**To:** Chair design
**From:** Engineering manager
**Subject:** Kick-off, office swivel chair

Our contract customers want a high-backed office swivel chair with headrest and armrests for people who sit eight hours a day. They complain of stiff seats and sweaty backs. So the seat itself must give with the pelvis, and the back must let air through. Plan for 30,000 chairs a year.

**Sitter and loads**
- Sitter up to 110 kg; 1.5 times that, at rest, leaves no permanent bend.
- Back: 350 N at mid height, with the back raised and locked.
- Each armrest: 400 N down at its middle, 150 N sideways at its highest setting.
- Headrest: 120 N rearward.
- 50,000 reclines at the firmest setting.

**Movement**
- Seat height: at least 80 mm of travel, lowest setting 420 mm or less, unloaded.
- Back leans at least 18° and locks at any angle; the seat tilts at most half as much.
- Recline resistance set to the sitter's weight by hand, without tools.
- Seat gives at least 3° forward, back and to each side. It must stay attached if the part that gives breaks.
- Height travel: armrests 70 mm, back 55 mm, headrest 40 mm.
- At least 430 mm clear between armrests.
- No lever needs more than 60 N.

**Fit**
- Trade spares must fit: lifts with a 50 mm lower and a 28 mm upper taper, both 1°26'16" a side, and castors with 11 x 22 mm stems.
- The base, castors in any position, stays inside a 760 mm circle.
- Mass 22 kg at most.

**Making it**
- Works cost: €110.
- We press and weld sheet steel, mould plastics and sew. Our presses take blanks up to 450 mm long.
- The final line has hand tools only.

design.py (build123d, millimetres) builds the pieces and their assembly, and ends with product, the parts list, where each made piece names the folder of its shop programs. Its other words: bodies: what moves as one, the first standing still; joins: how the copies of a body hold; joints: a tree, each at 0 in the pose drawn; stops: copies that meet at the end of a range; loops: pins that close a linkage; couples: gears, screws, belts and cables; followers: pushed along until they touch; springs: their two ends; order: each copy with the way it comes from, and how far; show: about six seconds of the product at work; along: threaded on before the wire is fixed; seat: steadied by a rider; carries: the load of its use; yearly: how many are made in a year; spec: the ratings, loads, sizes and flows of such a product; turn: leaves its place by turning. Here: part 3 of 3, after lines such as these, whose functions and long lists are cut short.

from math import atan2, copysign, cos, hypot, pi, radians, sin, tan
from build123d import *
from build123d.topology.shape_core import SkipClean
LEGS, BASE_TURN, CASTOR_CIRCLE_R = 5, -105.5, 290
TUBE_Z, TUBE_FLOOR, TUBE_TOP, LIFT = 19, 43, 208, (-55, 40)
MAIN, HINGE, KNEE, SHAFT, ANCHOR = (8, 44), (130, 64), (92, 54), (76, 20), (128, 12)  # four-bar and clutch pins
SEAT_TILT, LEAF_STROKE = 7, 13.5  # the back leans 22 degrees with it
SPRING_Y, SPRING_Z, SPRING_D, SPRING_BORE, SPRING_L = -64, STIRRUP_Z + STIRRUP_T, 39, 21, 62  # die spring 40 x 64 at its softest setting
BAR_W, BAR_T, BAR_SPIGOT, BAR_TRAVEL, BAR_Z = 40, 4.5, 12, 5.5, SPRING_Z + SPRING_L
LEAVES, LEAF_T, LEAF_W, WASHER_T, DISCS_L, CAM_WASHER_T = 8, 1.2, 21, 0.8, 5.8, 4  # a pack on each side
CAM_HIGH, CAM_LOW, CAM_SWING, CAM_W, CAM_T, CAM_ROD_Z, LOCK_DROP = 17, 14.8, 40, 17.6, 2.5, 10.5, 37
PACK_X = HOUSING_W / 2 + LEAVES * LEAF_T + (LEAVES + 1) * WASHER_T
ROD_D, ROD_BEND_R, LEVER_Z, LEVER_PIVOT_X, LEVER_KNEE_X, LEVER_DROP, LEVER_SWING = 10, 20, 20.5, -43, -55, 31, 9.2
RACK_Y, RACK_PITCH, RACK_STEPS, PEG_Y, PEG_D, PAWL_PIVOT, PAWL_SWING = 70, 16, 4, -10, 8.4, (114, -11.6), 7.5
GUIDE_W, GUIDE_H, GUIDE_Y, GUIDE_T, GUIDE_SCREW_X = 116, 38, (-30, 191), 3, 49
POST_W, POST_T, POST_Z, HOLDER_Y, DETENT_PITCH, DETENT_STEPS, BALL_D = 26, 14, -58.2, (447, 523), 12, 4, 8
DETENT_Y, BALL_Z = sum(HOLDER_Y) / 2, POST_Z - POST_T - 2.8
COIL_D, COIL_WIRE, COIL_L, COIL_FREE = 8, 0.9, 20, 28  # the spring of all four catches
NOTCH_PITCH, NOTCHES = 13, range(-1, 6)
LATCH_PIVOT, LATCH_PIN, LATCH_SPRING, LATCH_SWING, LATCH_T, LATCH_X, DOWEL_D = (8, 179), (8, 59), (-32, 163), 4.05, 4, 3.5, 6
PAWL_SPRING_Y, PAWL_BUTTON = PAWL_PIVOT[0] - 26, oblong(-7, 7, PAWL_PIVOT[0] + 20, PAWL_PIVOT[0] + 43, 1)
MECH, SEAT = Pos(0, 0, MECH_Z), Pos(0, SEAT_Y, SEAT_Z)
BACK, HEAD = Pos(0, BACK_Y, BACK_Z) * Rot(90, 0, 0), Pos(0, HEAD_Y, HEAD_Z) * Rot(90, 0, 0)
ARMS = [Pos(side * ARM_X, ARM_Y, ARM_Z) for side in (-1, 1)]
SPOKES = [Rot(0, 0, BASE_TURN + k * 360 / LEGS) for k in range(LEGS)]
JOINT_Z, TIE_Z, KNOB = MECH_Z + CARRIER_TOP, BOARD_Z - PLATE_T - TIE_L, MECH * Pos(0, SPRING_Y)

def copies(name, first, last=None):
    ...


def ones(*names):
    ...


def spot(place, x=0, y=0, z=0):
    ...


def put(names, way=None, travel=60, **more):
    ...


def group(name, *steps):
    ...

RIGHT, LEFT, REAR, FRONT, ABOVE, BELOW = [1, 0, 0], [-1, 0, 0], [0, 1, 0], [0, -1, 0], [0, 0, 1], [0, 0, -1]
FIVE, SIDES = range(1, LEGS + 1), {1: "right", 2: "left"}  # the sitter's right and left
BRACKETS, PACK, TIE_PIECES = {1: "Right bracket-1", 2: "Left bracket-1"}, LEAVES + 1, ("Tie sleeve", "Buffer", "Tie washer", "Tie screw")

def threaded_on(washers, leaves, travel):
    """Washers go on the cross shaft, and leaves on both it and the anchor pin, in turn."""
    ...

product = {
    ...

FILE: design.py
    "springs": [
        {"copy": "Recline spring-1", "from": ["seat carrier", spot(KNOB, z=SPRING_Z)], "to": ["spring bar", spot(KNOB, z=BAR_Z)]},
        {"copy": "Disc springs-1", "from": ["housing", spot(MECH, -PACK_X, *SHAFT)], "to": ["cam washer", spot(MECH, -PACK_X - DISCS_L, *SHAFT)]},
        *[{"copy": f"Catch spring-{k}", "from": [f"{side} latch", spot(ARMS[k - 1], LATCH_X, *LATCH_SPRING)], "to": [f"{side} arm", spot(ARMS[k - 1] * Pos(0, 0, COIL_L), LATCH_X, *LATCH_SPRING)]} for k, side in SIDES.items()],
        {"copy": "Catch spring-3", "from": ["back", spot(BACK, 0, PAWL_SPRING_Y, GUIDE_T - GUIDE_H)], "to": ["pawl", spot(BACK, 0, PAWL_SPRING_Y, GUIDE_T - GUIDE_H + COIL_L)]},
        {"copy": "Catch spring-4", "from": ["back", spot(BACK, 0, DETENT_Y, BALL_Z - 2.55 - COIL_L)], "to": ["ball", spot(BACK, 0, DETENT_Y, BALL_Z - 2.55)]},
    ],
    "order": [
        put("Hub-1"),
        *[put(f"Leg-{k}", spot(SPOKES[k - 1], 1)) for k in FIVE],
        put(copies("Nose tube", LEGS), BELOW), put(copies("Castor socket", LEGS), BELOW),
        *[put([f"Castor {part}-{k}" for part in ("stem", "body", "wheels")], BELOW) for k in FIVE],
        put(ones("Column tube", "Gas spring", "Release pin"), ABOVE, 100),
        group("lift lever", put("Lift rod-1"), put("Paddle-1", spot(Rot(0, -LEVER_DROP, 0), -1), 45), put("Paddle pin-1", spot(Rot(0, -LEVER_DROP, 0), z=-1), 15)),
        group("lock lever", put("Cam-1"), put("Lock rod-1", spot(Rot(0, -LOCK_DROP, 0), -1), 30), put("Paddle-2", spot(Rot(0, -LOCK_DROP, 0), -1), 45), put("Paddle pin-2", spot(Rot(0, -LOCK_DROP, 0), z=-1), 15)),
        group("clutch", put("Cross shaft-1"), put("Cam washer-1", RIGHT, 160), put("Disc springs-1", RIGHT, 160), *threaded_on(copies("Clutch washer", PACK)[::-1], copies("Leaf", LEAVES)[::-1], 160),
              put("Anchor pin-1", LEFT, 40)),
        group("link", put("Link-1"), put("Spacer tube-1", RIGHT, 70), put("Bush-5", LEFT), put("Bush-6", RIGHT)),
        group("back carrier", put("Back carrier-1"), put("Bush-3", LEFT), put("Bush-4", RIGHT), put("@link", FRONT), put("Link pin-1", RIGHT, 80),
              put("Upright-1", ABOVE), put(copies("Upright screw", 4), BELOW, 20)),
        group("seat joint", put("Lower plate-1"), put("Joint rubber-1", ABOVE), put("Upper plate-1", ABOVE)),  # the rubber is vulcanised between the plates
        group("spring", put("Recline spring-1"), put("Spring bar-1", ABOVE, 20)),
        group("seat carrier", put("Seat carrier-1"), put("Stirrup-1", BELOW), put("@spring", FRONT, 80), put("Knob bolt-1", ABOVE, 130), put("Stop tube-1", BELOW, 110),
              put("@seat joint", ABOVE), put(copies("Plate screw", 4), BELOW, 80), put(copies("Plate nut", 4), ABOVE, 10)),
        group("knob", put("Knob nut-1"), put("Knob-1", BELOW, 20)),  # the nut stands in the knob's mould
        group("shroud", put("Shroud-1"), put("Skirt-1", BELOW, 20)),
        group("seat", put("Seat board-1"), put(copies("Insert", 10), ABOVE, 20), put("Seat foam-1", ABOVE, 80), put("Seat cover-1", ABOVE, 90),
              put("Seat border-1", BELOW, 90)),  # here and on the headrest, the panels are sewn first and pulled on as one
        *[group(f"{side} arm", put(BRACKETS[k]), put(f"Arm sleeve-{k}", ABOVE, 150), put([f"Latch-{k}", f"Latch link-{k}"], ABOVE, 150), put([f"Latch pivot-{k}", f"Lock pin-{k}"], RIGHT, 40),
                put(f"Catch spring-{k}", ABOVE, 30), put(f"Arm pad-{k}", ABOVE, 30), put(copies("Pad screw", 2 * k - 1, 2 * k), BELOW, 15)) for k, side in SIDES.items()],
        group("headrest", put("Headrest shell-1"), put("Headrest foam-1", FRONT, 90), put("Headrest cover-1", FRONT, 120), put("Headrest border-1", REAR, 120), put("Headrest post-1", REAR), put("Hinge screw-1", LEFT, 50),
              *[put(name, RIGHT, 15) for name in ones("Hinge washer", "Hinge springs", "Hinge nut")]),
        group("post holder", put("Post holder-1"), put("Catch spring-4", FRONT, 40), put("Detent ball-1", FRONT, 30)),
        group("back", put("Back frame-1"), put("Mesh-1", FRONT, 40), put("Edge strip-1", REAR, 40),  # the strip is sewn on first, and hooked in as the mesh is stretched
              put("Spine-1", REAR), put(copies("Back screw", 4), REAR, 80),
              put("@headrest", REAR), put("@post holder", REAR), put(copies("Holder screw", 4), REAR, 20)),
        group("back guide", put("Back guide-1"), put("Catch spring-3", FRONT, 40), put("Pawl-1", FRONT, 40)),
        group("chair", put("Housing-1"), put("Taper socket-1", BELOW), put("Bridge plate-1", ABOVE), put("Pivot tube-1", RIGHT, 80), put("Knob plate-1", BELOW), put("Clevis-1", LEFT),
              put("Bush-1", LEFT), put("Bush-2", RIGHT), put("@lift lever", LEFT, 70), put("Lever rivet-1", FRONT, 25),
              put("@back carrier", REAR), put("@clutch", LEFT, 160), *threaded_on(copies("Clutch washer", PACK + 1, 2 * PACK), copies("Leaf", LEAVES + 1, 2 * LEAVES), 60),
              *[put(name, RIGHT, 45) for name in ("Cam washer-2", "Shaft nut-1", "Key plate-1", "Shaft nut-2")], put("Anchor clip-1", ABOVE, 15), put("@lock lever", LEFT, 40), put("Cam pin-1", REAR, 25),
              put("@seat carrier", ABOVE, 120), put(copies("Pivot pin", 2), LEFT, 90), put(copies("Pivot clip", 2), ABOVE, 15),
              *[put(name, BELOW, 50) for name in ("Thrust bearing-1", "@knob", "Stop nut-1", "@shroud")],  # the knob draws the spring down to its preload
              put("@seat", ABOVE), *[put(copies(name, 4), BELOW, 70) for name in TIE_PIECES],
              put("Mechanism cover-1", path=[[0, 0, -15], [0, -200, 0]]), put(copies("Cover washer", 4), BELOW, 15), put(copies("Cover screw", 4), BELOW, 15),
              put("@right arm", LEFT, 150), put("@left arm", RIGHT, 150), put(copies("Seat screw", 6), BELOW, 30),
              put("@back", path=[[0, -6, 0], [0, 0, 200]]), put("@back guide", REAR), put(copies("Back screw", 5, 8), REAR)),
        put("@chair", ABOVE, 120),
    ],
    "show": [
        {"move": {"lift lever": LEVER_SWING}, "seconds": 0.3}, {"move": {"column.slide": LIFT[1]}, "seconds": 0.7}, {"move": {"lift lever": 0, "lock lever": CAM_SWING}, "seconds": 0.4},
        {"move": {"column.turn": 60, "recline": SEAT_TILT}, "seconds": 1.4}, {"move": {"recline": 0, "right latch": LATCH_SWING, "left latch": LATCH_SWING, "pawl": PAWL_SWING}, "seconds": 0.8},
        {"move": {"right arm": 4 * NOTCH_PITCH, "left arm": 4 * NOTCH_PITCH, "back height": RACK_STEPS * RACK_PITCH, "headrest height": DETENT_STEPS * DETENT_PITCH, "headrest tilt": 12}, "seconds": 1},
        {"move": {"right latch": 0, "left latch": 0, "pawl": 0, "lock lever": 0, "seat joint.lean": 3}, "seconds": 0.5},
        {"move": {"column.turn": 0, "seat joint.lean": -3}, "seconds": 1},
    ],
    "carries": [{"on": ["Seat cover-1"], "newtons": 1100}],
    "seat": "Seat cover-1",
    "spec": {
        "size": [None, None, 1216],
        "grams": 19600,
        "loads": [{"on": "Seat cover-1", "newtons": 1100, "way": BELOW}, {"on": "Seat cover-1", "newtons": 1100, "way": BELOW, "at": spot(SEAT, 0, -135, 60)},
                  {"on": "Back frame-1", "newtons": 400, "way": REAR, "at": spot(BACK, 0, 280, 60)}, {"on": "Headrest cover-1", "newtons": 150, "way": REAR},
                  *[{"on": f"Arm pad-{k}", "newtons": 450, "way": BELOW} for k in SIDES], {"on": "Arm pad-2", "newtons": 200, "way": RIGHT}],
        "work": [{"drive": "lift lever", "by": "hand", "out": "release pin", "travel": 4, "newtons": 90}],
    },
}
